We want a wooden walking robot kit for children of about 5 to 9. The child builds it at the kitchen table, switches it on and watches it walk forward on its own legs. It needn't steer or sense anything, but it has to stay upright without help. Parents will do the first one with their child, so small hand tools in the box are fine, but no soldering and no glue that has to dry. Plan on 20,000 kits a year.

Finished, it should go back into a storage box of 190 long, 135 wide and 120 mm high inside, whatever position the legs stopped in and with all its wiring on. Keep it under 220 g with batteries, so that a small child can carry it in one hand. On a smooth, level floor it should cover a metre in 30 seconds or less. It runs on 3 V from ordinary shop batteries, takes about 1.3 W while walking, and a fresh set should give at least two hours.

Children will grab the legs while it's running. We may also have to change the supplier of the drive, and the strongest ones on the market stall at 0.147 N m, so nothing between the drive and the feet may break at that torque. It's sold in Europe as a toy, so EN 71-1 applies. Batteries must be changeable without taking the robot apart.

The designer's answer:

**What the walk asks of the drive**

A metre in 30 s is 33 mm/s. At a total near 190 g, about 160 g is body that the legs must lift; the rest is the legs and their joints. The harder case is a held leg: the full 0.147 N m then goes into one side.

**Staying upright without balancing**

The robot has two ways to stand: on two long legs, or on the lower edges of its own body sides. Both legs move together on a circle and stay level. For half a turn they carry the body forward; for the other half the body rests and the legs swing ahead.

Legs half a turn apart look more like walking, but the robot would then stand on one leg and the opposite body side. Those are 77 mm apart and differ by up to 14 mm, so it would lean about 10° at every step. I keep the legs in phase.

Each leg is a triangle, 150 by 90 mm before its corners are rounded. A crank carries its top pivot and two short links carry its lower corners. The pivots lie at (0, 75) and (±56.5, 8.5), and the body has the same three points. With a single link the linkage could flip when crank and link line up with their pivots. With three pivots out of line, one always guides the others.

**Throw and gearing**

The throw is 14 mm, so a turn gives a step of 28 mm. Lifting the body takes 0.16 × 9.81 × 0.014 = 0.022 N m; I allow 0.03 with friction. A 10 mm throw would reach only about 34 mm/s, with nothing in hand.

One bought gear motor with a shaft out of both sides drives both cranks, so they can't drift apart. Two motors would add 30 g and use up the mass limit. Its ratio is 48:1. The bare motor stalls at 3.5 mN m; with 60% gear efficiency and 0.3 ohm in the cells, the cranks get 0.09 N m at stall, three times the need. At 0.03 N m the shaft turns at 88 rpm: 28 × 88 / 60 = 41 mm/s. A 120:1 box would run at 55 rpm unloaded, or under 26 mm/s, and miss the target.

The motor takes 0.45 A while lifting, 1.3 W at 3 V. Two AA cells with some 1.8 Ah of use give about 4 hours. AAA cells hold about half of that and leave no margin.

**Joints that a child can't overtighten**

There are ten pivots. An ordinary nut run down on plywood clamps the joint and slows the walk. Here an M5 × 20 nylon screw bottoms in a dome nut threaded 7.4 deep, so the two lock on each other and leave 12.6 mm of grip. A layer of 3, one of 5 and a spacer of 4 take 12, which leaves 0.6 of end play. With both layers 0.25 over size it is 0.1. That takes the screw as exactly 20 long; the standard's ±0.42 could clamp the joint, so it must be bought closer. The spacer also lets the button heads of the screws, 2.75 high, pass the body side and the leg with 1 mm to spare. Cap heads are 5 high and would need a 6 mm spacer, a gap that lets a fingertip in. Holes of 5.4 let three parallel cranks run despite small errors in their pitch.

**The frame**

Sides, plates, motor supports and legs are 3 mm birch plywood, the links 5 mm. They are flat, nest on one sheet of each and need no tooling when laser-cut. The sheet varies by 0.25 and the cut by 0.1, so slots are 0.35 larger than their tabs.

Four tabs on each cross plate pass through the body sides. A rubber band lies in notches outside each pair and holds the side on. Glue would have to dry, and screws into the edge of 3 mm plywood split it. The thinnest wood in a side, between an upper slot and the sloping edge, is 2.6 mm.

The motor is bolted between two supports, which slide onto the top plate from behind. Foam pads take up the play, and a wooden spring finger in each support snaps over a tooth of the plate. The finger is 36 long and 4 deep and bends 1.2 mm: 3 × 4 × 1.2 / (2 × 36²) = 0.56% strain.

**The cranks**

The shaft ends 18 mm from the middle, inside the body, while the crank arm must run at 38 mm. A flat piece can't bridge that, so the crank is a tube with an arm. At 40,000 a year I mould it in ABS. The mould opens along the shaft, and split slides form the tube between flange and arm. A boss of 2 mm round the pin hole makes the 3 mm arm as thick there as a link, so all ten pivots take the same screw and spacer.

Four crush ribs grip the shaft without a screw. A flange of 18 reaches 3 mm below the top of the motor support and keeps the crank from creeping off. The crank's back is cut flat, so it passes over the support only while it points up.

**A held leg at 0.147 N m**

Across the crank, the pin force is 0.147 / 0.014 = 10.5 N.
- Pivot screw: 10.5 × 8.2 mm on a 4 mm thread core gives about 14 MPa, which nylon bears.
- Acetal output shaft, where its flats begin: 10.5 × 36 mm on 13.9 mm³ gives 27 MPa, with the torque's shear about 32. This is the most loaded section, at about half of yield; the notch there has still to be worked out.

Near the top and bottom of the turn the crank acts as a toggle, and a jam can push harder than this. Thirty degrees away it is 10.5 / sin 30° = 21 N, enough to make the shaft yield. The drive needs a slip clutch ahead of its output shaft, set near 0.05 N m, between the 0.03 for walking and the 0.09 at stall; fewer suppliers will offer it, which the client has yet to accept. Within 10° of top or bottom even 0.05 N m gives 21 N or more, so a stronger shaft or a bearing nearer the crank is needed too.

**Face, battery and leads**

The face is one piece of 0.3 mm card, die-cut and folded by the child, held by adhesive dots. The battery box sticks to the back of the gearbox. Its 58 g sit 22 mm behind the shaft and move the balance only about 7 mm back, on feet that still reach 59 mm behind the shaft at the start of a step. The foam pads and dots are die-cut too.

No lead crosses a joint of the linkage. The motor leads pass once round a spacer, which takes a pull off the solder. Plug and socket hang behind the body.

**Order of building, and service**

1. Pads go on the top plate; plates, sides and bands make the body.
2. The motor is bolted between its supports and pushed on from behind.
3. On each side the links go on first, while the screw heads can be reached. The leg is bolted to its crank, the crank goes on pointing up and is turned down, and the links are joined to the leg.
4. Battery box, plug and face follow.

For new cells, the case slides up 3.5 mm off its lid and lifts away. To take the motor out, the face, legs, cranks and body sides come off and the catches are pulled down.

**Check against the brief**

- Size: met, for a box of 190 × 135 × 120. 162 mm over the wood at full stride, a few more with the lead loop; 117 wide over the nuts; 105 high, about 108 over the leads.
- Mass under 220 g: met by estimate, 190 g.
- Metre in 30 s: 24 s calculated at 3 V, but over 30 s once the cells fall below about 2.7 V, counting the lifting load all round the turn. If a test on part-used cells confirms that, it needs a stronger motor, as other gearing would gain little. Also to be tested, since bare wooden feet may slip on a smooth floor.
- 3 V and 1.3 W: met by calculation at the rated torque.
- Two hours: about 4 calculated, to be tested.
- 0.147 N m: not met. Calculated sections hold across the crank, but not in toggle jams, which are to be tested with the clutch and the stronger shaft or bearing.
- Upright: met on a level floor, always on two long edges. They reach 59 mm behind the shaft, and the battery moves the balance only 7.
- No soldering or drying glue, hand tools only: met if the motor and the battery box are ordered with leads, plug and socket already fitted. Pushing the motor block on may take some 40 N, which is a parent's job.
- Battery change: met, since only the case comes off, 3.5 mm up and away.
- 20,000 a year: not shown; the laser time per kit has to be worked out.
- EN 71-1: to be tested. Gaps of 6 mm beside the links could pinch a fingertip. The 4 mm spacers hold them to 4.6 with all the end play on one side, and under 5 as long as the links' sheet is bought no more than 0.1 thin and the screws no longer than 20. Links of 5 mm keep leg and body side 13 mm apart, room enough for a finger; 3 mm links would leave 11. Over the ends of the plates' tabs only about 8 mm are left, which can still trap a finger. How to cover or shorten the tabs and still hold the bands has to be worked out.

Weak spots I accept: the feet meet the floor at 0.13 m/s, so it clacks. Near the top of each turn the flanges clear the supports and the cranks rely on their crush ribs, which wear with refitting. The dome nuts must be bought to the 7.4 depth.

There is no fuse, so a stalled motor draws about 1 A until someone switches it off. It could then burn a child's fingers, so the clutch must also let it run on while a leg is held.

The clutch, the stronger shaft or bearing and a cure for the tab ends are still missing from the model below. All must be in and tested before the kit can be sold.

design.py (build123d, millimetres) builds the pieces and their assembly, and ends with product, the parts list, where each made piece names the folder of its shop programs. Its other words: bodies: what moves as one, the first standing still; joins: how the copies of a body hold; joints: a tree, each at 0 in the pose drawn; holds_by: the pair that keeps a setting, or hand, or load; stops: copies that meet at the end of a range; loops: pins that close a linkage; couples: gears, screws, belts and cables; cables: drawn only; order: each copy with the way it comes from, and how far; show: about six seconds of the product at work; slack: loose by nature, but captive; in_place: wound, tied or threaded where it sits; yearly: how many are made in a year; spec: the ratings, loads, sizes and flows of such a product; drives: what moves each axis; balances: it walks, flies, swims or balances; unit: two parts of one bought reducer or screw. Part 1 of 2:

FILE: design.py
"""Plywood walking robot kit: one gear motor swings two triangular legs round on cranks and links."""
import math

from build123d import *


# Linkage. Heights count from the lower edge of a body side or leg.
PLY = 3
BASE, APEX = 150, 90                # the triangle that legs and body sides share
TIP_R, LEG_BAR = 1, 15
PIVOT_Y, PIVOT_Z, AXIS_Z = 56.5, 8.5, 75
THROW = 14                          # of the cranks and the links
CRANK_ANGLE = 8                     # behind straight down
LINK_W, LINK_T = 15, 5              # thicker than the rest, so that a finger has room between leg and body side
PIVOT_D, PIVOT_HOLE, PIVOT_L = 5, 5.4, 20       # ISO 7380 M5 x 20, nylon
SPACER_D, SPACER_BORE, SPACER_L = 7, 5.2, 4             # keeps the gaps beside a link under 5
NUT_AF, NUT_HEX, NUT_H, NUT_DOME = 8, 4, 10, 7.6        # DIN 1587 M5, nylon; the standard's depth is 7.2 to 7.8
NUT_DEEP = 7.4                      # the nut is tightened on the screw's tip, which locks it and leaves the pivot 0.6 of end play
SPACER_PLAY = 0.2                   # the share of that play which lies at the spacer

# Body
BODY_W = 57.5                       # between the sides
SIDE_H, SIDE_R = 54.5, 5
TAB_W, TAB_OUT = 15, 5
SLOT_PLAY = 0.35                    # the plywood runs 0.25 thick or thin, the laser holds 0.1
BOTTOM_L, BOTTOM_Z, BOTTOM_TAB_Y = 100, 6, 24.5
TOP_L, TOP_Z, TOP_TAB_Y = 64, 46, 23
BAND = 1.5                          # square section of a rubber band, and the notch that it lies in
NOTCH_W, NOTCH_Y, NOTCH_R = 33, -12, 3      # way for motor, leads and battery box through the top plate
LAP_Y, LAP_PLAY = 20, 0.9           # where the motor supports stop on the top plate
TOOTH_L, GAP_L = 5, 6               # the tooth of the top plate that a support's catch hooks, and the gap before it
CATCH_L, CATCH_H, CATCH_SLIT = 36, 4, 3         # spring finger in the lower jaw of a motor support
BARB_BITE, BARB_LAND, BARB_ANGLE, BARB_PLAY = 1.2, 1.5, 25, 0.25
PAD_L, PAD_W, PAD_T, PAD_R = 40, 9, 1, 0.5
PAD_X, PAD_Y = 21.5, -11.5
PAD_SQUEEZE = 0.35
SUPPORT_L, SUPPORT_TOP, SUPPORT_R, JAW_R = 63, 69, 5, 2
SUPPORT_LOW = 27                    # jaw under the top plate
EYE_W, EYE_H, EYE_Y, EYE_Z = 3, 5, -24, 60      # small slot in a motor support
BOLT_D, BOLT_HOLE, BOLT_L = 3, 3.2, 50          # ISO 4762 M3 x 50
RING_D, RING_L = 7, 10              # black spacers, two on each side of the gearbox

# TT gear motor, about its output shaft
GEARBOX_W, GEARBOX_D, GEARBOX_L, NOSE = 18.8, 22.5, 36.9, 11.2
NOSE_R, GEARBOX_EDGE, GEARBOX_WALL = 4, 1.2, 1.4
NOSE_TAB, NOSE_TAB_T, NOSE_HOLE = 5, 2.8, 2
MOUNT_PITCH, MOUNT_DROP, MOUNT_HOLE = 17.5, 20.6, 3.1           # the TT motor's mounting holes
SHAFT_D, SHAFT_AF, SHAFT_L, FLAT_L = 5.4, 3.6, 36.6, 7.9
RUN = 0.1                           # running play inside the gear motor
MODULE, BACKLASH, SHIFT = 0.5, 0.12, 0.3
PINION_TEETH, CROWN_TEETH = 8, 24
STAGES = (9, 36), (16, 29), (14, 31)            # teeth of each spur pair, from the motor on
LEVELS = -4.4, -2.7, -1.1, 0.6, 2.9, 4.6, 5.3, 7.6      # faces of the gears across the gearbox
CROWN_IN, CROWN_OUT = 5.7, 6.9
GEAR_PIN_D, GEAR_PIN_L = 2, 17.6
CASE_SCREW_Y, CASE_SCREW_DROP, CASE_SCREW_D, CASE_SCREW_L, CASE_SCREW_X = 5.7, 23.2, 2, 14, 7.2
PEGS = (8.6, 8), (9.2, -7)          # pegs that locate the housing halves
CRADLE_L, CRADLE_W, LUG_DROP, LUG_W, LUG_H = 11, 17.2, 31, 5, 2
STRAP_W, STRAP_T = 8, 0.8
MOTOR_D, MOTOR_AF, CAN_L, CAN_WALL, CAP_L = 20, 15, 20, 0.5, 5          # size 130 motor
MOTOR_BOSS_D, MOTOR_BOSS_L, MOTOR_SHAFT_D, MOTOR_SHAFT_OUT = 6, 1.6, 2, 9.5
STACK_D, STACK_L, STACK_Z, MAGNET_L = 12.6, 9, -9.5, 12
COMMUTATOR_D, COMMUTATOR_L, BRUSH_Z, BRUSH_W, BRUSH_T = 3.4, 5, -21.5, 2, 0.2
TERMINAL_Y, TERMINAL_OUT = 5.2, 2.5
PINION_Z, PINION_L = 5.2, 5

# Crank, about the middle of the output shaft
HUB_X, TUBE_D, BACK = 9.8, 10, 4.3
FLANGE_X, FLANGE_D, FLANGE_T = 15, 18, 3
ARM_W, RIM_W, RIM_T, RIM_DROP = 20, 7, 2.5, 4           # the rim is flush with the boss, so the screw head clears it
POCKET_DROP, ROOF_ANGLE = 9.3, 3    # top of the inner pocket, below the flange and crowned for the mould
BOSS_D = 7.6                        # round the pin hole in that pocket; makes the arm as thick there as a link
GROOVE_Z, GROOVE_W, GROOVE_DEEP = 0.8, 2.6, 1   # takes the band that keeps the cranks in step while building
SOCKET_D, SOCKET_AF, SOCKET_END = 5.6, 3.8, 18.6        # at its mouth, for the TT motor's 5.4 x 3.6 double flat
SOCKET_DRAFT = 0.5                  # leaves 0.05 of play at the floor
RIB_D, RIB_ANGLE, RIB_PRESS = 0.8, 22, 0.15             # four crush ribs grip the shaft, so much under its diameter
MOUTH_D, MOUTH_ANGLE = 6.4, 35      # lead-in of the socket
CORE_D, CORE_END = 5.1, 37.5        # the socket runs on as a core
DRAFT, BLEND = 1, 0.6

# Face: one flat panel of card, about the back of its top edge
CARD, FOLD_R = 0.3, 0.3
FACE_Y, FACE_Z = -31.5, 66.5
FACE_LEAN = 17                      # from upright; the card springs up to 1 mm off this plane when it is stuck on
FACE_W, HEAD_H = 56, 20
FLAP_L, FLAP_H = 17, 14.5
FLAP_TAPER = 4                      # keeps the flap's lower edge off the top plate
FOOT_R = 2                          # the card rolls under at its lower edge
FOOT_L = 13                         # folded back onto the bottom plate
DOT_D, DOT_T, DOT_DROP, DOT_BACK = 10, 1, 7, 6.5
DOT_X = 16                          # the two dots under the foot

# Battery box, about the middle of its lid's lower edge
BOX_W, BOX_D, BOX_L, BOX_R, BOX_WALL, LID_D = 32, 18, 69, 2, 1.1, 4
DENT_L, DENT_W, DENT_DEEP = 5, 3, 0.4           # in the middle of the top
NICK, NICK_DROP = 1.2, 11           # for a fingernail, in the seam on each side
BOX_TOP = 87
LID_SLIDE = 3.5                     # the lid stays on its pads; the case slides up so far and lifts off backward to change cells
BOX_PAD_D, BOX_PAD_T, BOX_PAD_Z = 15, 1.5, (58, 74)
CELL_D, CELL_L, CELL_X = 14.3, 50.3, 7.3                # IEC LR6 (AA)
CONTACT_T, CONTACT_W, PIP_H, SPRING_L = 0.4, 10, 0.8, 5
SWITCH_L, SWITCH_W, SWITCH_Z, SWITCH_TRAVEL, KNOB = 11, 5, 64, 3, 3
LEAD_D, LEAD_PITCH, LEAD_X, LEAD_Y, TAG_Z = 1.2, 1.4, -10.5, 11, 63
PLUG_L, PIN_PITCH, PIN_D, PIN_L = 14, 2.54, 0.64, 6     # 2.54 mm wire-to-wire plug
PLUG_X, PLUG_Y, PLUG_Z = -8, 66, 28     # it hangs free behind the body, in the loop of its leads
PLUG_TILT, PLUG_TURN = 20, 30
PLUG_HANG = 42                      # the leads let it swing sideways, from so far above it

# Places that follow from the sizes
LIFT = THROW * math.cos(math.radians(CRANK_ANGLE))
SWING = THROW * math.sin(math.radians(CRANK_ANGLE))
SIDE_X = BODY_W / 2
LINK_X = SIDE_X + PLY + SPACER_L + SPACER_PLAY
LEG_X = LINK_X + LINK_T + SPACER_L + SPACER_PLAY
ARM_X = LINK_X + LINK_T - PLY       # the crank's arm is flush with the links' outer faces
GRIP = PIVOT_L - NUT_DEEP
HEAD_PLAY = (GRIP - PLY - LINK_T - SPACER_L - SPACER_PLAY) / 2
RIM_STEP = (RIM_W - PLY) / 2
SUPPORT_X = GEARBOX_W / 2 + RING_L
STEP_W = 2 * (SUPPORT_X + PLY) + LAP_PLAY
TOOTH_Y = LAP_Y - TOOTH_L
DECK_Z = TOP_Z + PLY / 2
BOLT_Z = AXIS_Z - MOUNT_DROP
PIN_DROP = MODULE * sum(STAGES[0]) / 2
MOTOR_DROP = GEARBOX_L - NOSE
INNER_X = GEARBOX_W / 2 - GEARBOX_WALL
HEAD_W = 2 * (SUPPORT_X - DOT_T)
NECK_W = HEAD_W - 2 * (FOLD_R + CARD)
FOOT_ANGLE = 90 + FACE_LEAN
PANEL_L = (FACE_Z - BOTTOM_Z - PLY - DOT_T - CARD - FOOT_R * (1 + math.sin(math.radians(FACE_LEAN)))) / math.cos(math.radians(FACE_LEAN))
BOX_Y = GEARBOX_D / 2 + BOX_PAD_T
CELL_Y = BOX_D / 2
BAY_LOW = BOX_WALL + CONTACT_T
BAY_HIGH = BAY_LOW + PIP_H + CELL_L + SPRING_L
RATIOS = [-wheel / pinion for pinion, wheel in STAGES]
CROWN_RATIO = -CROWN_TEETH / PINION_TEETH
UP = (Align.CENTER, Align.CENTER, Align.MIN)
DOWN = (Align.CENTER, Align.CENTER, Align.MAX)
BOTH = (-1, 1)


# ---------------------------------------------------------------- plywood

def make_leg():
    slant = math.hypot(BASE / 2, APEX)
    inradius = BASE * APEX / (BASE + 2 * slant)
    window = 1 - LEG_BAR / inradius
    with BuildPart() as leg:
        with BuildSketch() as outline:
            Polygon((-BASE / 2, 0), (BASE / 2, 0), (0, APEX), align=None)
            fillet(outline.vertices(), TIP_R)
            Polygon((-window * BASE / 2, LEG_BAR), (window * BASE / 2, LEG_BAR), (0, LEG_BAR + window * APEX), align=None, mode=Mode.SUBTRACT)
            with Locations((-PIVOT_Y, PIVOT_Z), (PIVOT_Y, PIVOT_Z), (0, AXIS_Z)):
                Circle(PIVOT_HOLE / 2, mode=Mode.SUBTRACT)
        extrude(amount=PLY)
    return leg.part


def make_body_side():
    shoulder = BASE / 2 * (1 - SIDE_H / APEX)
    with BuildPart() as side:
        with BuildSketch() as outline:
            Polygon((-BASE / 2, 0), (BASE / 2, 0), (shoulder, SIDE_H), (-shoulder, SIDE_H), align=None)
            fillet(outline.vertices().group_by(Axis.Y)[-1], SIDE_R)
            fillet(outline.vertices().group_by(Axis.Y)[0], TIP_R)
            with Locations(*[(s * y, z + PLY / 2) for y, z in ((BOTTOM_TAB_Y, BOTTOM_Z), (TOP_TAB_Y, TOP_Z)) for s in BOTH]):
                Rectangle(TAB_W + SLOT_PLAY, PLY + SLOT_PLAY, mode=Mode.SUBTRACT)
            with Locations((-PIVOT_Y, PIVOT_Z), (PIVOT_Y, PIVOT_Z)):
                Circle(PIVOT_HOLE / 2, mode=Mode.SUBTRACT)
        extrude(amount=PLY)
    return side.part


def tabbed_outline(length, tab_y):
    """A cross plate with four tabs; a band lies in the notch of each and holds the body side on."""
    with BuildSketch() as outline:
        Rectangle(BODY_W, length)
        with GridLocations(0, 2 * tab_y, 1, 2):
            Rectangle(BODY_W + 2 * (PLY + TAB_OUT), TAB_W)
        with GridLocations(BODY_W + 2 * PLY + BAND, 2 * tab_y + TAB_W - BAND, 2, 2):
            Rectangle(BAND, BAND, mode=Mode.SUBTRACT)
    return outline.sketch


def make_bottom_plate():
    with BuildPart() as plate:
        extrude(tabbed_outline(BOTTOM_L, BOTTOM_TAB_Y), amount=PLY)
    return plate.part


def make_top_plate():
    with BuildPart() as plate:
        extrude(tabbed_outline(TOP_L, TOP_TAB_Y), amount=PLY)
        with BuildSketch():
            with Locations((0, NOTCH_Y)):
                RectangleRounded(NOTCH_W, TOP_L, NOTCH_R, align=(Align.CENTER, Align.MIN))
            with Locations((0, LAP_Y)):         # the backs of the motor supports stop in this step
                Rectangle(STEP_W, TOP_L, align=(Align.CENTER, Align.MIN))
            with Locations((0, TOOTH_Y)):       # and their barbs spring up into this gap
                Rectangle(STEP_W, GAP_L, align=(Align.CENTER, Align.MAX))
        extrude(amount=PLY, mode=Mode.SUBTRACT)
    return plate.part


def make_motor_support():
    """The origin lies under the output shaft, in the middle of the top plate."""
    mouth = PLY + 2 * (PAD_T - PAD_SQUEEZE)
    jaw, heel, barb, tip = -mouth / 2, (PLY + SLOT_PLAY) / 2, BARB_BITE - PLY / 2, TOOTH_Y - BARB_PLAY
    slope = math.tan(math.radians(BARB_ANGLE))
    with BuildPart() as support:
        with BuildSketch() as outline:
            with Locations((0, SUPPORT_LOW - DECK_Z)):
                RectangleRounded(SUPPORT_L, SUPPORT_TOP - SUPPORT_LOW, SUPPORT_R, align=(Align.CENTER, Align.MIN))
            with Locations((LAP_Y, 0)):         # slides over the top plate and squeezes its pads
                Rectangle(SUPPORT_L, mouth, align=(Align.MAX, Align.CENTER), mode=Mode.SUBTRACT)
            fillet(outline.vertices().group_by(Axis.X)[0].filter_by_position(Axis.Y, -PLY, PLY), JAW_R)
            # The catch stops the block sliding back. 10 N bend it over the tooth; with the body sides off it is pulled down to let go
            with Locations((LAP_Y, jaw - CATCH_H)):
                SlotOverall(CATCH_L + LAP_Y - tip, CATCH_SLIT, align=(Align.MAX, Align.MAX), mode=Mode.SUBTRACT)
            with Locations((LAP_Y, 0)):
                Rectangle(LAP_Y - tip, CATCH_H + (CATCH_SLIT + mouth) / 2, align=(Align.MAX, Align.MAX), mode=Mode.SUBTRACT)
            Polygon((tip, jaw), (tip, barb), (tip - BARB_LAND, barb), (tip - BARB_LAND - (barb - jaw) / slope, jaw), align=None)
            # A heel over the tooth keeps the block from sinking into the pads and off its catch
            Polygon((LAP_Y, heel), (LAP_Y, -jaw), (TOOTH_Y + (jaw + heel) / slope, -jaw), (TOOTH_Y, heel), align=None)
            with Locations((-MOUNT_PITCH / 2, BOLT_Z - DECK_Z), (MOUNT_PITCH / 2, BOLT_Z - DECK_Z)):
                Circle(BOLT_HOLE / 2, mode=Mode.SUBTRACT)
            with Locations((EYE_Y, EYE_Z - DECK_Z)):
                RectangleRounded(EYE_W, EYE_H, TIP_R, mode=Mode.SUBTRACT)
        extrude(amount=PLY)
    return support.part


def make_link():
    with BuildPart() as link:
        with BuildSketch():
            SlotCenterToCenter(THROW, LINK_W, rotation=90)
            with GridLocations(0, THROW, 1, 2):
                Circle(PIVOT_HOLE / 2, mode=Mode.SUBTRACT)
        extrude(amount=LINK_T)
    return link.part


# ---------------------------------------------------------------- crank

def double_flat(d, across):
    with BuildSketch() as section:
        Circle(d / 2)
        Rectangle(d, across, mode=Mode.INTERSECT)
    return section.sketch


def arm_outline(width, top):
    """A U round the crank pin that reaches so far past the shaft."""
    with BuildSketch() as outline:
        with Locations((0, -THROW)):
            Circle(width / 2)
            Rectangle(width, THROW + top, align=(Align.CENTER, Align.MIN))
    return outline.sketch


def roof(top, angle):
    """All above a ridge at that height, whose sides fall away by angle."""
    fall = ARM_W * math.tan(math.radians(angle))
    with BuildSketch() as outline:
        Polygon((-ARM_W, top - fall), (0, top), (ARM_W, top - fall), (ARM_W, ARM_W), (-ARM_W, ARM_W), align=None)
    return outline.sketch


def inner_pocket():
    """Keeps the arm thin round the boss: a convex D that lies wholly below the flange."""
    with BuildSketch() as outline:
        add(arm_outline(ARM_W - 2 * RIM_T, 0))
        add(roof(-POCKET_DROP, ROOF_ANGLE), mode=Mode.SUBTRACT)
        fillet(outline.vertices().group_by(Axis.Y)[-2], RIM_T / 2)
    return outline.sketch


def before_flange():
    """All that lies on the gearbox's side of the flange's outer face, which is drafted from the middle."""
    face, reach = FLANGE_X + FLANGE_T, 2 * ARM_W
    fall = reach * math.tan(math.radians(DRAFT))
    with BuildPart() as room:
        with BuildSketch():
            Polygon((0, -reach), (face - fall, -reach), (face, 0), (face - fall, reach), (0, reach), align=None)
        extrude(amount=2 * reach, both=True)
    return room.part


def outer_room():
    """All that lies outside the arm: beyond its face and rim, in its pocket and in the band groove."""
    face, rim, far = ARM_X + PLY, ARM_X + PLY + RIM_STEP, 2 * LEG_X
    floor, flare = face - GROOVE_DEEP, GROOVE_DEEP / 3
    low, high = GROOVE_Z - GROOVE_W / 2, GROOVE_Z + GROOVE_W / 2
    with BuildPart() as room:
        with BuildSketch(Plane.XZ):
            Polygon((face, TUBE_D), (face, high), (floor, high - flare), (floor, low + flare), (face, low), (face, RIM_STEP - RIM_DROP),
                    (rim, -RIM_DROP), (rim, -THROW - ARM_W), (far, -THROW - ARM_W), (far, TUBE_D), align=None)
        extrude(amount=ARM_W * 0.75, both=True)
        with BuildPart() as pocket:
            extrude(Plane.YZ.offset(face) * arm_outline(ARM_W - 2 * RIM_T, TUBE_D), amount=RIM_W)
            fillet(pocket.edges().group_by(Axis.X)[0].sort_by(Axis.Z)[:-1], BLEND)
    return room.part


def make_crank():
    inner, tip = ARM_X, -THROW - ARM_W
    shoulder = SHAFT_L / 2 - FLAT_L
    with BuildPart() as crank:
        # arm with its rim and band groove; its inner side is drafted from the parting plane
        with BuildSketch(Plane.XZ):
            Polygon((inner, TUBE_D), (inner, RIM_STEP - RIM_DROP), (inner - RIM_STEP, -RIM_DROP), (inner - RIM_STEP, tip), (LEG_X, tip), (LEG_X, TUBE_D), align=None)
        extrude(amount=ARM_W / 2 + 1, both=True, taper=DRAFT)
        extrude(Plane.YZ * arm_outline(ARM_W, TUBE_D), amount=2 * LEG_X, mode=Mode.INTERSECT)
        add(outer_room(), mode=Mode.SUBTRACT)
        extrude(Plane.YZ.offset(inner) * inner_pocket(), amount=-RIM_W, mode=Mode.SUBTRACT)
        # tube and flange, which runs inside the motor support, and the flat back of all three
        with BuildPart():
            with BuildSketch(Plane.YZ.offset(FLANGE_X + FLANGE_T)):
                Circle(FLANGE_D / 2)
            extrude(amount=-FLANGE_T, taper=DRAFT)
            add(before_flange(), mode=Mode.INTERSECT)
        with BuildSketch(Plane.YZ.offset(FLANGE_X)):
            Circle(TUBE_D / 2)
        extrude(amount=inner + 1 - FLANGE_X)
        with BuildSketch(Plane.YZ.offset(FLANGE_X)):
            Circle(TUBE_D / 2)
        extrude(amount=HUB_X - FLANGE_X, taper=DRAFT)
        fillet([e for e in crank.edges() if e.center().X > HUB_X + 1 and abs(math.hypot((e @ 0.5).Y, (e @ 0.5).Z) - TUBE_D / 2) < 0.01
                and e.geom_type != GeomType.LINE], BLEND)
        extrude(Plane.YZ * roof(BACK, DRAFT), amount=LEG_X, mode=Mode.SUBTRACT)
        extrude(Plane.YZ.offset(FLANGE_X + FLANGE_T) * roof(BACK, DRAFT), amount=FLANGE_X, dir=Vector(-1, 0, 0).rotate(Axis.Y, -DRAFT), mode=Mode.SUBTRACT)
        # socket with its lead-in, core and pin hole
        with BuildSketch(Plane.YZ.offset(HUB_X)):
            Circle(MOUTH_D / 2)
        extrude(amount=shoulder - HUB_X, taper=MOUTH_ANGLE, mode=Mode.SUBTRACT)
        with BuildPart(mode=Mode.SUBTRACT):
            extrude(Plane.YZ.offset(HUB_X) * double_flat(SOCKET_D, SOCKET_AF), amount=SOCKET_END - HUB_X, taper=SOCKET_DRAFT)
            with BuildSketch(Plane.YZ.offset(HUB_X)):
                for angle in (-RIB_ANGLE, RIB_ANGLE):
                    with PolarLocations((SHAFT_D - RIB_PRESS + RIB_D) / 2, 2, start_angle=angle):
                        Circle(RIB_D / 2)
            extrude(amount=SOCKET_END - HUB_X, mode=Mode.SUBTRACT)
        extrude(Plane.YZ.offset(SOCKET_END) * double_flat(CORE_D, SHAFT_AF), amount=CORE_END - SOCKET_END, taper=DRAFT, mode=Mode.SUBTRACT)
        with BuildSketch(Plane.YZ.offset(inner)):
            with Locations((0, -THROW)):
                Circle(BOSS_D / 2)
        extrude(amount=PLY - LINK_T, taper=DRAFT)
        with BuildSketch(Plane.YZ.offset(LINK_X)):
            with Locations((0, -THROW)):
                Circle(PIVOT_HOLE / 2)
        extrude(amount=LINK_T, mode=Mode.SUBTRACT)
    return crank.part


# ---------------------------------------------------------------- card and foam

def fold_section(radius, angle, length):
    """Section of card that comes along x to the origin, folds down round that inside radius and runs on for length."""
    with BuildSketch() as section:
        with Locations((0, -radius)):
            Circle(radius + CARD)
            Circle(radius, mode=Mode.SUBTRACT)
            Polygon((0, 0), *[Vector(0, 2 * (radius + CARD)).rotate(Axis.Z, -angle * k / 2) for k in (2, 1, 0)], align=None, mode=Mode.INTERSECT)
        with Locations(Pos(0, -radius) * Rot(0, 0, -angle) * Pos(0, radius)):
            Rectangle(length, CARD, align=(Align.MIN, Align.MIN))
    return section.sketch


def face_flap():
    """The right flap, folded back square from the side of the head."""
    tip = -FOLD_R - FLAP_L
    with BuildPart() as flap:
        with BuildSketch(Plane.XZ):
            with Locations((NECK_W / 2, 0)):
                add(fold_section(FOLD_R, 90, FLAP_L))
        extrude(amount=FLAP_H)
        with BuildSketch(Plane.YZ):
            Polygon((-FLAP_H, -FOLD_R), (-FLAP_H, tip), (FLAP_TAPER - FLAP_H, tip), align=None)
        extrude(amount=HEAD_W, mode=Mode.SUBTRACT)
    return flap.part


def make_card_face():
    """Its top edge lies on the x axis and its front toward +z; the print is left off."""
    with BuildPart() as face:
        with BuildSketch():
            Rectangle(NECK_W, HEAD_H, align=(Align.CENTER, Align.MAX))
            with Locations((0, -HEAD_H)):
                Rectangle(FACE_W, PANEL_L - HEAD_H, align=(Align.CENTER, Align.MAX))
        extrude(amount=CARD)
        with BuildSketch(Plane(origin=(0, -PANEL_L, 0), x_dir=(0, -1, 0), z_dir=(-1, 0, 0))):
            add(fold_section(FOOT_R, FOOT_ANGLE, FOOT_L))
        extrude(amount=FACE_W / 2, both=True)
        mirror(add(face_flap()), about=Plane.YZ)
    return face.part


def make_grip_pad():
    with BuildPart() as pad:
        with BuildSketch():
            RectangleRounded(PAD_W, PAD_L, PAD_R)
        extrude(amount=PAD_T)
    return pad.part


def make_box_pad():
    with BuildPart() as pad:
        Cylinder(BOX_PAD_D / 2, BOX_PAD_T, align=UP)
    return pad.part


def make_face_dot():
    with BuildPart() as dot:
        Cylinder(DOT_D / 2, DOT_T, align=UP)
    return dot.part


# ---------------------------------------------------------------- bought fasteners

def socket_screw(d, length, head_d, key):
    with BuildPart() as screw:
        Cylinder(head_d / 2, d, align=UP)
        fillet(screw.edges().sort_by(Axis.Z)[-1], d / 7)
        Cylinder(d / 2, length, align=DOWN)
        chamfer(screw.edges().sort_by(Axis.Z)[0], d / 9)
        with BuildSketch(Plane.XY.offset(d)):
            RegularPolygon(key / 2, 6, major_radius=False)
        extrude(amount=-0.55 * d, mode=Mode.SUBTRACT)
    return screw.part


def make_pivot_screw():
    head_d, head_h, key, key_deep = 9.5, 2.75, 3, 1.6           # button head
    with BuildPart() as screw:
        Cylinder(head_d / 2, head_h, align=UP)
        fillet(screw.edges().sort_by(Axis.Z)[-1], 2)
        Cylinder(PIVOT_D / 2, PIVOT_L, align=DOWN)
        chamfer(screw.edges().sort_by(Axis.Z)[0], PIVOT_D / 9)
        with BuildSketch(Plane.XY.offset(head_h)):
            RegularPolygon(key / 2, 6, major_radius=False)
        extrude(amount=-key_deep, mode=Mode.SUBTRACT)
    return screw.part


def make_motor_bolt():
    return socket_screw(BOLT_D, BOLT_L, 5.5, 2.5)


def make_dome_nut():
    dome, corner = NUT_DOME / 2, NUT_AF / math.sqrt(3)
    with BuildPart() as nut:
        with BuildSketch(Plane.XZ):
            with BuildLine():
                Polyline((0, NUT_H), (0, NUT_DEEP), (PIVOT_D / 2, NUT_DEEP), (PIVOT_D / 2, 0), (dome, 0), (corner + 0.1, 0.4),
                         (corner + 0.1, NUT_HEX - 0.4), (dome, NUT_HEX), (dome, NUT_H - dome))
                RadiusArc((dome, NUT_H - dome), (0, NUT_H), -dome)
            make_face()
        revolve(axis=Axis.Z)
        with BuildSketch():
            RegularPolygon(corner, 6)
        extrude(amount=NUT_H, mode=Mode.INTERSECT)
    return nut.part


def make_motor_nut():
    across, high = 5.5, 2.4         # ISO 4032 M3
    with BuildPart() as nut:
        Cylinder(across / math.sqrt(3) + 0.05, high, align=UP)
        chamfer(nut.edges().filter_by(GeomType.CIRCLE), 0.4)
        with BuildSketch():
            RegularPolygon(across / 2, 6, major_radius=False)
            Circle(BOLT_D / 2, mode=Mode.SUBTRACT)
        extrude(amount=high, mode=Mode.INTERSECT)
    return nut.part


def ring(d, bore, length):
    with BuildPart() as tube:
        with BuildSketch():
            Circle(d / 2)
            Circle(bore / 2, mode=Mode.SUBTRACT)
        extrude(amount=length)
    return tube.part


def make_pivot_spacer():
    return ring(SPACER_D, SPACER_BORE, SPACER_L)


def make_motor_spacer():
    return ring(RING_D, BOLT_HOLE, RING_L)


def stretched_band(tab_y):
    """A rubber band as it sits: stretched by two thirds over the two tabs of a plate, which thins it from 2 to 1.5."""
    span, bite = 2 * (tab_y + TAB_W / 2 - BAND), 0.1
    with BuildPart() as band:
        with BuildSketch():
            RectangleRounded(span + 2 * BAND, PLY + 2 * BAND, BAND)
        extrude(amount=BAND)
        fillet(band.edges().group_by(Axis.Z)[-1], 0.4)
        Box(span - 2 * bite, PLY, BAND, align=UP, mode=Mode.SUBTRACT)
    return band.part


def make_lower_band():
    return stretched_band(BOTTOM_TAB_Y)


def make_upper_band():
    return stretched_band(TOP_TAB_Y)


# ---------------------------------------------------------------- bought gear motor; z runs along the output shaft

def gear_outline(teeth, shift, first):
    """Involute teeth, one of them centred at the angle first."""
    pressure = math.radians(20)
    pitch = MODULE * teeth / 2
    base, tip, root = pitch * math.cos(pressure), pitch + MODULE * (0.9 + shift), pitch - MODULE * (1.25 - shift)
    thick = MODULE * (math.pi / 2 + 2 * shift * math.tan(pressure)) - BACKLASH

    def spot(r, side, middle):
        roll = math.acos(min(base / r, 1))
        half = thick / (2 * pitch) + math.tan(pressure) - pressure - math.tan(roll) + roll
        return Vector(r, 0).rotate(Axis.Z, middle + side * math.degrees(half))

    with BuildSketch() as outline:
        with BuildLine():
            for k in range(teeth):
                middle = first + 360 * k / teeth
                for side in BOTH:
                    ThreePointArc(*[spot(r, side, middle) for r in (root, (root + tip) / 2, tip)])
                Line(spot(tip, -1, middle), spot(tip, 1, middle))
                Line(spot(root, 1, middle), spot(root, -1, middle + 360 / teeth))
        make_face()
    return outline.sketch


def pinion_outline(teeth, toward):
    return gear_outline(teeth, SHIFT, toward + 180 / teeth)


def wheel_outline(teeth, toward):
    return gear_outline(teeth, -SHIFT, toward)


def make_crown_gear():
    low, root = LEVELS[:2]
    tip = -MODULE * (PINION_TEETH / 2 - 0.55)
    with BuildPart() as gear:
        with BuildSketch(Plane.XY.offset(low)):
            Circle(CROWN_OUT)
        extrude(amount=root - low - 0.1)
        with BuildSketch(Plane.XZ.offset(CROWN_IN)):
            Polygon((-0.42, root - 0.2), (0.42, root - 0.2), (0.08, tip), (-0.08, tip), align=None)
        tooth = extrude(amount=CROWN_OUT - CROWN_IN - 0.05, mode=Mode.PRIVATE)
        with PolarLocations(0, CROWN_TEETH):
            add(tooth)
        extrude(Plane.XY.offset(low) * pinion_outline(STAGES[0][0], 90), amount=LEVELS[4] - RUN - low)
        Cylinder((GEAR_PIN_D + RUN) / 2, GEARBOX_W, mode=Mode.SUBTRACT)
    return gear.part


def make_second_gear():
    with BuildPart() as gear:
        extrude(Plane.XY.offset(LEVELS[2]) * wheel_outline(STAGES[0][1], -90), amount=LEVELS[3] - LEVELS[2])
        extrude(Plane.XY.offset(LEVELS[3]) * pinion_outline(STAGES[1][0], -90), amount=LEVELS[6] - RUN - LEVELS[3])
        Cylinder((SHAFT_D + RUN) / 2, GEARBOX_W, mode=Mode.SUBTRACT)
    return gear.part


def make_third_gear():
    with BuildPart() as gear:
        extrude(Plane.XY.offset(LEVELS[4]) * wheel_outline(STAGES[1][1], 90), amount=LEVELS[5] - LEVELS[4])
        extrude(Plane.XY.offset(LEVELS[5]) * pinion_outline(STAGES[2][0], 90), amount=INNER_X - RUN - LEVELS[5])
        Cylinder((GEAR_PIN_D + RUN) / 2, GEARBOX_W, mode=Mode.SUBTRACT)
    return gear.part


def make_output_shaft():
    with BuildPart() as shaft:
        Cylinder(SHAFT_D / 2, SHAFT_L)
        chamfer(shaft.edges().filter_by(GeomType.CIRCLE), 0.4)
        with Locations(*[(0, s * (SHAFT_AF + SHAFT_D) / 2, e * SHAFT_L / 2) for s in BOTH for e in BOTH]):
            Box(2 * SHAFT_D, SHAFT_D, 2 * FLAT_L, mode=Mode.SUBTRACT)
        extrude(Plane.XY.offset(LEVELS[6]) * wheel_outline(STAGES[2][1], -90), amount=LEVELS[7] - LEVELS[6])
        with Locations((0, 0, LEVELS[7])):
            Cylinder(SHAFT_D / 2 + 1, INNER_X - RUN - LEVELS[7], align=UP)
    return shaft.part


def make_gear_pin():
    with BuildPart() as pin:
        Cylinder(GEAR_PIN_D / 2, GEAR_PIN_L)
        chamfer(pin.edges().filter_by(GeomType.CIRCLE), 0.2)
    return pin.part


def gearbox_half(side):
    """The half on that side of the seam; the left one has the gear bosses and the pegs."""
    hung = (Align.CENTER, Align.MAX)
    below = Plane.XZ.offset(MOTOR_DROP)
    mounts = [(s * MOUNT_PITCH / 2, -MOUNT_DROP) for s in BOTH]
    screws = [(s * CASE_SCREW_Y, -CASE_SCREW_DROP) for s in BOTH]
    pegs = [(s * x, y) for x, y in PEGS for s in BOTH]
    with BuildPart() as half:
        with BuildSketch() as outline:
            with Locations((0, NOSE)):
                Rectangle(GEARBOX_D, GEARBOX_L, align=hung)
            fillet(outline.vertices().group_by(Axis.Y)[-1], NOSE_R)
        extrude(amount=GEARBOX_W / 2, both=True)
        rims = half.edges().group_by(Axis.Z)
        fillet([e for e in rims[0] + rims[-1] if e.center().Y > 1 - MOTOR_DROP], GEARBOX_EDGE)
        with BuildSketch() as room:
            with Locations((0, NOSE - GEARBOX_WALL)):
                Rectangle(GEARBOX_D - 2 * GEARBOX_WALL, GEARBOX_L - 2 * GEARBOX_WALL, align=hung)
            fillet(room.vertices().group_by(Axis.Y)[-1], NOSE_R - GEARBOX_WALL)
            for spots, d in ((mounts, 4.6), (screws, 4), (pegs, 2.8)):
                with Locations(*spots):
                    Circle(d / 2, mode=Mode.SUBTRACT)
            add(room.faces().sort_by(SortBy.AREA)[-1], mode=Mode.REPLACE)
        extrude(amount=INNER_X, both=True, mode=Mode.SUBTRACT)
        # nose tab
        with BuildSketch() as tab:
            with Locations((0, NOSE + NOSE_TAB / 2)):
                Rectangle(NOSE_TAB, NOSE_TAB)
                Circle(NOSE_HOLE / 2, mode=Mode.SUBTRACT)
            fillet(tab.vertices().group_by(Axis.Y)[-1], 1)
        extrude(amount=NOSE_TAB_T / 2, both=True)
        # cradle for the motor, with a lug for the strap on each flat
        extrude(below * double_flat(GEARBOX_D - 0.1, CRADLE_W), amount=CRADLE_L)
        with Locations((0, -LUG_DROP, 0)):
            Box(LUG_W, LUG_H, GEARBOX_W)
        extrude(below * double_flat(MOTOR_D, MOTOR_AF), amount=CRADLE_L, mode=Mode.SUBTRACT)
        with BuildSketch(below):
            Circle(MOTOR_BOSS_D / 2)
        extrude(amount=-GEARBOX_WALL, mode=Mode.SUBTRACT)
        split(bisect_by=Plane.XY, keep=Keep.TOP if side > 0 else Keep.BOTTOM)
        if side < 0:
            for y, d, top in ((0, SHAFT_D + 2.4, LEVELS[2]), (-PIN_DROP, GEAR_PIN_D + 2, LEVELS[0])):
                with Locations((0, y, -INNER_X)):
                    Cylinder(d / 2, INNER_X + top - RUN, align=UP)
        with Locations(*pegs):
            Cylinder(0.8, 2, align=UP, mode=Mode.ADD if side < 0 else Mode.SUBTRACT)
        Cylinder((SHAFT_D + RUN) / 2, GEARBOX_W, mode=Mode.SUBTRACT)
        with Locations((0, -PIN_DROP)):
            Cylinder(GEAR_PIN_D / 2, GEAR_PIN_L, mode=Mode.SUBTRACT)
        with Locations(*mounts):
            Cylinder(MOUNT_HOLE / 2, GEARBOX_W, mode=Mode.SUBTRACT)
        with Locations(*screws):
            Cylinder(CASE_SCREW_D / 2 + RUN * (side > 0), 2 * INNER_X, mode=Mode.SUBTRACT)
        if side > 0:
            with Locations(*[(x, y, CASE_SCREW_X) for x, y in screws]):
                Cylinder(1.9, GEARBOX_W, align=UP, mode=Mode.SUBTRACT)
    return half.part


def make_left_gearbox_half():
    return gearbox_half(-1)


def make_right_gearbox_half():
    return gearbox_half(1)


def make_gearbox_screw():
    head_d, head_h = 3.5, 1.5
    with BuildPart() as screw:
        Cylinder(head_d / 2, head_h, align=UP)
        fillet(screw.edges().sort_by(Axis.Z)[-1], 0.7)
        Cylinder(CASE_SCREW_D / 2, CASE_SCREW_L, align=DOWN)
        with Locations((0, 0, head_h)):
            Box(2, 0.5, 1, align=DOWN, mode=Mode.SUBTRACT)
            Box(0.5, 2, 1, align=DOWN, mode=Mode.SUBTRACT)
    return screw.part


# The motor's parts: z runs along its shaft, from the front face of the can; the flats look along y.

def make_motor_can():
    with BuildPart() as can:
        extrude(double_flat(MOTOR_D, MOTOR_AF), amount=-CAN_L)
        fillet(can.edges().group_by(Axis.Z)[-1], 0.6)
        extrude(Plane.XY.offset(-CAN_WALL) * double_flat(MOTOR_D - 2 * CAN_WALL, MOTOR_AF - 2 * CAN_WALL), amount=-CAN_L, mode=Mode.SUBTRACT)
        Cylinder(MOTOR_BOSS_D / 2, MOTOR_BOSS_L, align=UP)      # holds the front bush
        Cylinder((MOTOR_SHAFT_D + RUN) / 2, CAN_L, mode=Mode.SUBTRACT)
    return can.part


def make_magnet():
    with BuildPart() as magnet:
        with BuildSketch():
            Circle(MOTOR_D / 2 - CAN_WALL)
            Circle(STACK_D / 2 + 0.4, mode=Mode.SUBTRACT)
            with Locations((3, 0)):
                Rectangle(MOTOR_D, MOTOR_AF - 4, align=(Align.MIN, Align.CENTER), mode=Mode.INTERSECT)
        extrude(amount=MAGNET_L / 2, both=True)
    return magnet.part


def brush_outline(side):
    """A leaf that lies on the commutator and leaves the end cap as a solder tag."""
    leaf, tag, root = side * (COMMUTATOR_D + BRUSH_T) / 2, side * TERMINAL_Y, MOTOR_AF / 2 - 2.5
    with BuildSketch() as outline:
        for x, y, w, h in ((leaf, (root - 2) / 2, BRUSH_T, root + 2 + BRUSH_T), ((leaf + tag) / 2, root, abs(tag - leaf) + BRUSH_T, BRUSH_T),
                           (tag, (root + MOTOR_AF / 2 + TERMINAL_OUT) / 2, BRUSH_T, MOTOR_AF / 2 + TERMINAL_OUT - root)):
            with Locations((x, y)):
                Rectangle(w, h)
    return outline.sketch


def make_brush():
    with BuildPart() as brush:
        extrude(brush_outline(1), amount=BRUSH_W / 2, both=True)
    return brush.part


def make_motor_end_cap():
    with BuildPart() as cap:
        extrude(Plane.XY.offset(-CAN_L) * double_flat(MOTOR_D, MOTOR_AF), amount=-CAP_L)
        fillet(cap.edges().group_by(Axis.Z)[0], 1)
        extrude(Plane.XY.offset(-CAN_L) * double_flat(MOTOR_D - 3, MOTOR_AF - 3), amount=1.5 - CAP_L, mode=Mode.SUBTRACT)
        with Locations((0, 0, -CAN_L - CAP_L)):
            Cylinder(MOTOR_BOSS_D / 2, 2, align=DOWN)
            Cylinder((MOTOR_SHAFT_D + RUN) / 2, CAP_L, mode=Mode.SUBTRACT)
        for side in BOTH:
            extrude(Plane.XY.offset(BRUSH_Z) * brush_outline(side), amount=BRUSH_W / 2, both=True, mode=Mode.SUBTRACT)
    return cap.part


def pole_outline():
    with BuildSketch() as outline:
        Circle(STACK_D / 2)
        Circle(STACK_D / 2 - 0.9, mode=Mode.SUBTRACT)
        with PolarLocations(STACK_D / 2, 3, start_angle=60):
            Rectangle(4, 2, mode=Mode.SUBTRACT)
        with PolarLocations(STACK_D / 4 - 0.2, 3):
            Rectangle(STACK_D / 2 - 0.4, 1.6)
        Circle(1.9)
    return outline.sketch


def make_armature():
    """Shaft, three-pole lamination stack and commutator."""
    with BuildPart() as armature:
        with Locations((0, 0, MOTOR_SHAFT_OUT)):
            Cylinder(MOTOR_SHAFT_D / 2, MOTOR_SHAFT_OUT + CAN_L + CAP_L + 2, align=DOWN)
        extrude(Plane.XY.offset(STACK_Z) * pole_outline(), amount=STACK_L / 2, both=True)
        with Locations((0, 0, 1.5 - CAN_L - CAP_L + RUN)):
            Cylinder(COMMUTATOR_D / 2, COMMUTATOR_L, align=UP)
        with Locations((0, 0, -CAN_WALL - RUN)):
            Cylinder(COMMUTATOR_D / 2, 1, align=DOWN)           # thrust collar
    return armature.part


def make_winding():
    with BuildPart() as coil:
        with BuildSketch(Plane.YZ.offset(2)):
            RectangleRounded(4.6, STACK_L + 3, 1.5)
            Rectangle(1.6, STACK_L, mode=Mode.SUBTRACT)
        extrude(amount=2.8)
    return coil.part


def make_motor_pinion():
    with BuildPart() as pinion:
        extrude(Plane.XY.offset(PINION_Z) * pinion_outline(PINION_TEETH, 90), amount=PINION_L)
        Cylinder(MOTOR_SHAFT_D / 2, 2 * (PINION_Z + PINION_L), mode=Mode.SUBTRACT)
    return pinion.part


def make_motor_strap():
    low, lug = -CAN_L - CAP_L, MOTOR_DROP - LUG_DROP
    with BuildPart() as strap:
        with BuildSketch(Plane.YZ):
            for grow, mode in ((STRAP_T, Mode.ADD), (0, Mode.SUBTRACT)):
                with Locations((0, low - grow)):
                    RectangleRounded(CRADLE_W + 2 * grow, 2 * CAN_L, 2 + grow, align=(Align.CENTER, Align.MIN), mode=mode)
            with Locations((0, lug + 3)):
                Rectangle(MOTOR_D + 2, 2 * CAN_L, align=(Align.CENTER, Align.MIN), mode=Mode.SUBTRACT)
        extrude(amount=STRAP_W / 2, both=True)
        with Locations((0, 0, lug)):
            Box(LUG_W + RUN, MOTOR_D, LUG_H, mode=Mode.SUBTRACT)
        Cylinder(MOTOR_BOSS_D / 2 + RUN, 4 * CAN_L, mode=Mode.SUBTRACT)
    return strap.part


# ---------------------------------------------------------------- bought battery box, cells and plug

ON_LID = (Align.CENTER, Align.MIN, Align.MIN)
SWITCH_Y = BOX_D - BOX_WALL - SWITCH_W / 2


def box_shell(keep):
    with BuildPart() as shell:
        Box(BOX_W, BOX_D, BOX_L, align=ON_LID)
        fillet(shell.edges(), BOX_R)
        with Locations((0, BOX_WALL, BOX_WALL)):
            room = Box(BOX_W - 2 * BOX_WALL, BOX_D - 2 * BOX_WALL, BOX_L - 2 * BOX_WALL, align=ON_LID, mode=Mode.PRIVATE)
        add(room.fillet(BOX_R - BOX_WALL, room.edges()), mode=Mode.SUBTRACT)
        split(bisect_by=Plane.XZ.offset(-LID_D), keep=keep)
        chamfer(shell.faces().filter_by(Axis.Y).sort_by_distance((BOX_W / 2 - 0.5, LID_D, BOX_L / 2))[0].outer_wire().edges(), 0.2)
    return shell.part


def make_battery_lid():
    with BuildPart() as lid:
        add(box_shell(Keep.TOP))
        with Locations(*[(s * (BOX_W / 2 - BOX_WALL - 0.4), BOX_WALL, 6) for s in BOTH]):       # rails
            Box(0.8, LID_D, BOX_L - 20, align=ON_LID)
    return lid.part


def make_battery_case():
    with BuildPart() as case:
        add(box_shell(Keep.BOTTOM))
        with Locations((0, LID_D, BAY_HIGH + CONTACT_T)):       # wall between the cells and the switch
            Box(BOX_W - 2, BOX_D - LID_D - 1, 1, align=ON_LID)
        for x in (LEAD_X, CELL_X):
            with Locations((x, LEAD_Y - LEAD_PITCH / 2, BAY_HIGH)):
                Box(2, CONTACT_T, 4, align=UP, mode=Mode.SUBTRACT)
        with BuildSketch(Plane.XY.offset(BOX_L)):
            with Locations((LEAD_X, LEAD_Y)):
                SlotOverall(2 * LEAD_PITCH + 0.8, LEAD_D + 0.8, rotation=90)
        extrude(amount=-BOX_WALL, mode=Mode.SUBTRACT)
        with BuildSketch(Plane.XY.offset(BOX_L)):
            with Locations((0, BOX_D / 2)):
                RectangleRounded(DENT_L, DENT_W, 0.5)
        extrude(amount=-DENT_DEEP, mode=Mode.SUBTRACT)
        with Locations(*[(s * BOX_W / 2, LID_D, BOX_L - NICK_DROP) for s in BOTH]):
            Box(NICK, 2 * NICK, NICK, mode=Mode.SUBTRACT)
        with Locations((0, BOX_D, SWITCH_Z)):
            Box(KNOB + SWITCH_TRAVEL + 0.4, 2 * BOX_WALL, KNOB + 0.4, mode=Mode.SUBTRACT)
    return case.part


def make_bridge_contact():
    """Joins the two cells at the bottom of the box."""
    with BuildPart() as contact:
        with Locations((0, CELL_Y, BOX_WALL)):
            Box(2 * CELL_X + CONTACT_W, CONTACT_W, CONTACT_T, align=UP)
        with Locations((-CELL_X, CELL_Y, BAY_LOW)):
            Cone(2.5, 1.8, PIP_H, align=UP)
    return contact.part


def make_minus_contact():
    with BuildPart() as contact:
        with Locations((-CELL_X, CELL_Y, BAY_HIGH)):
            Box(CONTACT_W, CONTACT_W, CONTACT_T, align=UP)
        with Locations((LEAD_X, LEAD_Y - LEAD_PITCH / 2, BAY_HIGH)):
            Box(2, CONTACT_T, TAG_Z - BAY_HIGH, align=UP)
    return contact.part


def make_plus_contact():
    """Its tag reaches the switch."""
    with BuildPart() as contact:
        with Locations((CELL_X, CELL_Y, BAY_HIGH)):
            Box(CONTACT_W, CONTACT_W, CONTACT_T, align=UP)
            Cone(1.8, 2.5, PIP_H, align=DOWN)
        with Locations((CELL_X, LEAD_Y - LEAD_PITCH / 2, BAY_HIGH)):
            Box(2, CONTACT_T, TAG_Z - BAY_HIGH, align=UP)
        with Locations((SWITCH_L / 2, LEAD_Y - LEAD_PITCH / 2, TAG_Z)):
            Box(CONTACT_T + 1, 3, 1, align=(Align.MIN, Align.MIN, Align.MAX))
    return contact.part


def make_cell_spring():
    with BuildPart() as spring:
        Cone(4, 2.5, SPRING_L, align=UP)
        Cone(3.4, 1.9, SPRING_L, align=UP, mode=Mode.SUBTRACT)
    return spring.part


def make_switch_body():
    with BuildPart() as body:
        with Locations((0, SWITCH_Y, SWITCH_Z)):
            Box(SWITCH_L, SWITCH_W, SWITCH_W)
            with Locations((0, 0.5, 0)):
                Box(KNOB + 2 + SWITCH_TRAVEL, SWITCH_W - 2, KNOB + 0.2, mode=Mode.SUBTRACT)
            with Locations((0, 2, 0)):
                Box(KNOB + SWITCH_TRAVEL + 0.4, 2, KNOB + 0.2, mode=Mode.SUBTRACT)
        with Locations((LEAD_X - 1, LEAD_Y + LEAD_PITCH / 2, TAG_Z)):       # tag for the red lead
            Box(1 - LEAD_X - SWITCH_L / 2 + 0.5, CONTACT_T, 1, align=(Align.MIN, Align.MIN, Align.MAX))
    return body.part


def make_switch_slider():
    with BuildPart() as slider:
        with Locations((0, SWITCH_Y + 0.5, SWITCH_Z)):
            Box(KNOB + 2, SWITCH_W - 2.2, KNOB)
            Box(KNOB, BOX_D + 1.5 - SWITCH_Y - 0.5, KNOB, align=(Align.CENTER, Align.MIN, Align.CENTER))
    return slider.part


def make_cell():
    pip_d, pip_h = 5.1, 1.2
    with BuildPart() as cell:
        Cylinder(CELL_D / 2, CELL_L - pip_h, align=UP)
        chamfer(cell.edges().filter_by(GeomType.CIRCLE), 0.4)
        Cylinder(pip_d / 2, CELL_L, align=UP)
    return cell.part


def connector_half(pins):
    """Two poles along x; the mating face is at x = 0, and a rib on one edge keys it."""
    with BuildPart() as housing:
        Box(PLUG_L, 2 * PIN_PITCH, PIN_PITCH, align=(Align.MAX, Align.CENTER, Align.MIN))
        chamfer(housing.edges().filter_by(Axis.X), 0.2)
        with Locations(*[(0, s * PIN_PITCH / 2, PIN_PITCH / 2) for s in BOTH]):
            Box(PIN_L, PIN_D, PIN_D, align=(Align.MIN if pins else Align.MAX, Align.CENTER, Align.CENTER), mode=Mode.ADD if pins else Mode.SUBTRACT)
        with Locations((0, 0, PIN_PITCH)):
            Box(3, 0.8, 0.8, align=(Align.MIN if pins else Align.MAX, Align.CENTER, Align.MAX), mode=Mode.ADD if pins else Mode.SUBTRACT)
        if pins:
            with Locations((0, 0, PIN_PITCH)):
                Box(1, 0.8, 0.8, align=(Align.MAX, Align.CENTER, Align.MAX))
    return housing.part


def make_motor_plug():
    return connector_half(True)


def make_battery_socket():
    return connector_half(False)


# ---------------------------------------------------------------- places

BODY = Pos(0, 0, LIFT)
LEGS = Pos(0, SWING, 0)
SHAFT = BODY * Pos(0, 0, AXIS_Z)
ACROSS = Plane.YZ.location                      # z of the piece along +x
MOTOR = SHAFT * Pos(0, 0, -MOTOR_DROP) * Rot(0, 0, 90)
BATTERY = BODY * Pos(0, BOX_Y, BOX_TOP - BOX_L)
FACE = BODY * Pos(0, FACE_Y, FACE_Z) * Rot(90 - FACE_LEAN, 0, 0)
PLUG = BODY * Pos(PLUG_X, PLUG_Y, PLUG_Z) * Rot(0, 0, PLUG_TURN) * Rot(0, -PLUG_TILT, 0) * Rot(90, 0, 0) * Pos(0, 0, -PIN_PITCH / 2)
THIRD_ANGLE = CRANK_ANGLE * RATIOS[2]
SECOND_ANGLE = THIRD_ANGLE * RATIOS[1]
CROWN_ANGLE = SECOND_ANGLE * RATIOS[0]
ROTOR = MOTOR * Rot(0, 0, CROWN_ANGLE * CROWN_RATIO)
CORNERS = [(s, e * PIVOT_Y) for s in BOTH for e in BOTH]        # left front, left rear, right front, right rear


def sheet(side, x, thick=PLY):
    """Stands a flat piece along the robot, with its inner face x from the middle."""
    return Pos(x if side > 0 else -x - thick, 0, 0) * ACROSS


def along(x, y, z, way):
    """Puts a round piece's origin at that point, with its z toward +x or -x."""
    return Pos(x, y, z) * Rot(0, 90 * way, 0)


# The ten pivots: side, y, z, the inner face of the inner piece, and whether the head is outside
PIVOTS = ([(s, y, LIFT + PIVOT_Z, SIDE_X, True) for s, y in CORNERS]
          + [(s, y + SWING, PIVOT_Z, LINK_X, False) for s, y in CORNERS]
          + [(s, SWING, AXIS_Z, LINK_X, False) for s in BOTH])


def pivot(side, y, z, x, head_outside):
    """Under the screw's head, with z toward it."""
    return along(side * (x - HEAD_PLAY + GRIP * head_outside), y, z, side if head_outside else -side)

if __name__ == "__main__":
    body_side, leg, link, support, crank = make_body_side(), make_leg(), make_link(), make_motor_support(), make_crank()
    grip_pad, box_pad, dot = make_grip_pad(), make_box_pad(), make_face_dot()
    screw, spacer, dome_nut = make_pivot_screw(), make_pivot_spacer(), make_dome_nut()
    bolt, nut, motor_spacer = make_motor_bolt(), make_motor_nut(), make_motor_spacer()
    lower_band, upper_band, cell, spring = make_lower_band(), make_upper_band(), make_cell(), make_cell_spring()
    gearbox_screw, magnet, winding, brush = make_gearbox_screw(), make_magnet(), make_winding(), make_brush()
    assembly = Compound(children=[
        *[BODY * sheet(s, SIDE_X) * body_side for s in BOTH],  # Body side
        BODY * Pos(0, 0, BOTTOM_Z) * make_bottom_plate(),  # Bottom plate-1
        BODY * Pos(0, 0, TOP_Z) * make_top_plate(),  # Top plate-1
        *[BODY * along(s * (SIDE_X + PLY), 0, BOTTOM_Z + PLY / 2, s) * Rot(0, 0, 90) * lower_band for s in BOTH],  # Lower band
        *[BODY * along(s * (SIDE_X + PLY), 0, DECK_Z, s) * Rot(0, 0, 90) * upper_band for s in BOTH],  # Upper band
        *[BODY * Pos(s * PAD_X, PAD_Y, z) * grip_pad for z in (TOP_Z + PLY, TOP_Z - PAD_T) for s in BOTH],  # Grip pad
        *[BODY * Pos(0, 0, DECK_Z) * sheet(s, SUPPORT_X) * support for s in BOTH],  # Motor support
        *[BODY * along(s * GEARBOX_W / 2, e * MOUNT_PITCH / 2, BOLT_Z, s) * motor_spacer for s in BOTH for e in BOTH],  # Motor spacer
        *[BODY * along(SUPPORT_X + PLY, e * MOUNT_PITCH / 2, BOLT_Z, 1) * bolt for e in BOTH],  # Motor bolt
        *[BODY * along(-SUPPORT_X - PLY, e * MOUNT_PITCH / 2, BOLT_Z, -1) * nut for e in BOTH],  # Motor nut
        SHAFT * ACROSS * make_left_gearbox_half(),  # Left gearbox half-1
        SHAFT * ACROSS * make_right_gearbox_half(),  # Right gearbox half-1
        *[SHAFT * along(CASE_SCREW_X, e * CASE_SCREW_Y, -CASE_SCREW_DROP, 1) * gearbox_screw for e in BOTH],  # Gearbox screw
        SHAFT * along(0, 0, -PIN_DROP, 1) * make_gear_pin(),  # Gear pin-1
        SHAFT * Pos(0, 0, -PIN_DROP) * ACROSS * Rot(0, 0, CROWN_ANGLE) * make_crown_gear(),  # Crown gear-1
        SHAFT * ACROSS * Rot(0, 0, SECOND_ANGLE) * make_second_gear(),  # Second gear-1
        SHAFT * Pos(0, 0, -PIN_DROP) * ACROSS * Rot(0, 0, THIRD_ANGLE) * make_third_gear(),  # Third gear-1
        SHAFT * ACROSS * Rot(0, 0, CRANK_ANGLE) * make_output_shaft(),  # Output shaft-1
        MOTOR * make_motor_can(),  # Motor can-1
        MOTOR * make_motor_end_cap(),  # Motor end cap-1
        MOTOR * make_motor_strap(),  # Motor strap-1
        *[MOTOR * Pos(0, 0, STACK_Z) * Rot(0, 0, a) * magnet for a in (0, 180)],  # Magnet
        *[MOTOR * Pos(0, 0, BRUSH_Z) * Rot(0, a, 0) * brush for a in (0, 180)],  # Brush
        ROTOR * make_armature(),  # Armature-1
        *[ROTOR * Pos(0, 0, STACK_Z) * Rot(0, 0, a) * winding for a in (0, 120, 240)],  # Winding
        ROTOR * make_motor_pinion(),  # Motor pinion-1
        *[SHAFT * Rot(CRANK_ANGLE, 0, 0) * Rot(0, 0, a) * crank for a in (180, 0)],  # Crank
        *[LEGS * sheet(s, LEG_X) * leg for s in BOTH],  # Leg
        *[Pos(0, y + SWING / 2, PIVOT_Z + LIFT / 2) * Rot(CRANK_ANGLE, 0, 0) * sheet(s, LINK_X, LINK_T) * link for s, y in CORNERS],  # Link
        *[pivot(*p) * screw for p in PIVOTS],  # Pivot screw
        *[pivot(*p) * Pos(0, 0, -(GRIP + SPACER_L + LINK_T - PLY) / 2) * spacer for p in PIVOTS],  # Pivot spacer
        *[pivot(*p) * Pos(0, 0, -GRIP) * Rot(180, 0, 0) * dome_nut for p in PIVOTS],  # Dome nut
        *[BODY * Pos(0, BOX_Y, z) * Rot(90, 0, 0) * box_pad for z in BOX_PAD_Z],  # Box pad
        BATTERY * make_battery_lid(),  # Battery lid-1
        BATTERY * make_battery_case(),  # Battery case-1
        BATTERY * make_bridge_contact(),  # Bridge contact-1
        BATTERY * make_minus_contact(),  # Minus contact-1
        BATTERY * make_plus_contact(),  # Plus contact-1
        BATTERY * Pos(-CELL_X, CELL_Y, BAY_HIGH) * Rot(180, 0, 0) * spring,  # Cell spring-1
        BATTERY * Pos(CELL_X, CELL_Y, BAY_LOW) * spring,  # Cell spring-2
        BATTERY * Pos(-CELL_X, CELL_Y, BAY_HIGH - SPRING_L) * Rot(180, 0, 0) * cell,  # Cell-1
        BATTERY * Pos(CELL_X, CELL_Y, BAY_LOW + SPRING_L) * cell,  # Cell-2
        BATTERY * make_switch_body(),  # Switch body-1
        BATTERY * Pos(-SWITCH_TRAVEL / 2, 0, 0) * make_switch_slider(),  # Switch slider-1
        PLUG * make_motor_plug(),  # Motor plug-1
        PLUG * Rot(0, 0, 180) * make_battery_socket(),  # Battery socket-1
        FACE * make_card_face(),  # Face-1
        *[FACE * along(s * HEAD_W / 2, -DOT_DROP, -DOT_BACK, s) * dot for s in BOTH],  # Face dot
        *[BODY * Pos(s * DOT_X, -BOTTOM_L / 2 + DOT_D, BOTTOM_Z + PLY) * dot for s in BOTH],  # Face dot
    ])


# ---------------------------------------------------------------- product

GEAR_MOTOR = "TT gearbox motor 48:1, double shaft, DC 3 V; its motor 6550 rpm and 0.15 A free, 3.5 mN m and 1.15 A stalled"
BATTERY_BOX = "battery box 2 x AA, 3 V, with sliding lid, slide switch 1.5 A and leads"
CONNECTOR = "2-pin wire plug and socket, 2.54 mm pitch, 3 A"
VOLTS, CELL_OHMS = 3, 0.3           # two alkaline cells
FREE_RPM, FREE_AMPS, STALL_AMPS, MOTOR_TORQUE = 6550, 0.15, 1.15, 0.0035        # the bare motor on 3 V; N m at stall
GEARING, EFFICIENCY = math.prod(RATIOS) * CROWN_RATIO, 0.6      # four stages of moulded gears
OHMS = VOLTS / STALL_AMPS
TORQUE_PER_AMP = MOTOR_TORQUE / (STALL_AMPS - FREE_AMPS) * GEARING * EFFICIENCY
PEAK_TORQUE = round(TORQUE_PER_AMP * (VOLTS / (OHMS + CELL_OHMS) - FREE_AMPS), 2)       # 0.09 N m at the cranks
RATED_TORQUE = 0.03                 # a third of that; lifting the body takes 0.022, 0.03 with friction and inertia
RATED_AMPS = FREE_AMPS + RATED_TORQUE / TORQUE_PER_AMP
WALKING_RPM = int(FREE_RPM / GEARING * (VOLTS - RATED_AMPS * (OHMS + CELL_OHMS)) / (VOLTS - FREE_AMPS * OHMS))      # 88
PROOF_TORQUE = 0.147                # the linkage bears the highest stall torque that such gear motors are sold with
STEPS = 6
SIDES = "left", "right"
ENDS = "left front", "left rear", "right front", "right rear"
SHAFT_AT = [0, 0, LIFT + AXIS_Z]
PIN_AT = [0, 0, LIFT + AXIS_Z - PIN_DROP]
X_AXIS = [1, 0, 0]


def copies(piece, *numbers):
    return [f"{piece}-{n}" for n in numbers]


def pivot_set(*numbers):
    return [name for piece in ("Pivot screw", "Pivot spacer", "Dome nut") for name in copies(piece, *numbers)]


def made(name, material, finish):
    return {name: {"folder": name.lower().replace(" ", "_"), "material": material, "finish": finish}}


def bought(unit, name, material, finish, grams):
    return {name: {"bought": unit, "material": material, "finish": finish, "grams": grams}}


def put(names, way, travel):
    return {"put": names, "from": way, "travel": travel}


def lead(colour, s, end, fixed, hanging):
    """A 26 AWG lead through (x, y, z, direction) points, first on the body and then hanging with the plug, into pole s at that end of it."""
    pole = (PLUG * Pos(end * PLUG_L, s * PIN_PITCH / 2, PIN_PITCH / 2)).position
    through = [[body, [x, y, z + LIFT], list(way)] for body, points in (("body", fixed), ("plug", hanging)) for x, y, z, way in points]
    return {"d": LEAD_D, "finish": f"{colour} plastic", "through": [*through, ["plug", list(pole), list(Plane(PLUG).x_dir * -end)]]}


def battery_lead(colour, s):
    """From its tag in the box, over the top and down behind the body to the socket."""
    y, gap = BOX_Y + LEAD_Y + s * LEAD_PITCH / 2, s * LEAD_PITCH
    return lead(colour, s, 1,
                [(LEAD_X, y + s * 0.1, BOX_TOP - BOX_L + TAG_Z, (0, 0, 1)),
                 (LEAD_X, y, BOX_TOP - 0.5, (0, 0, 1)),
                 (LEAD_X - 6, y + 0.5, BOX_TOP + 5.8 - gap / 2, (-1, 0.1, 0)),
                 (LEAD_X - 12, y + 4, 85, (0, 0.4, -1)),
                 (-16 - gap, 35 + gap / 2, 66, (0.5, 0.5, -1))],
                [(0, 56, 55 - gap, (0.8, 1, -0.4)),
                 (10 - gap, 75 - gap / 2, 42 - gap / 4, (0, 0.2, -1))])
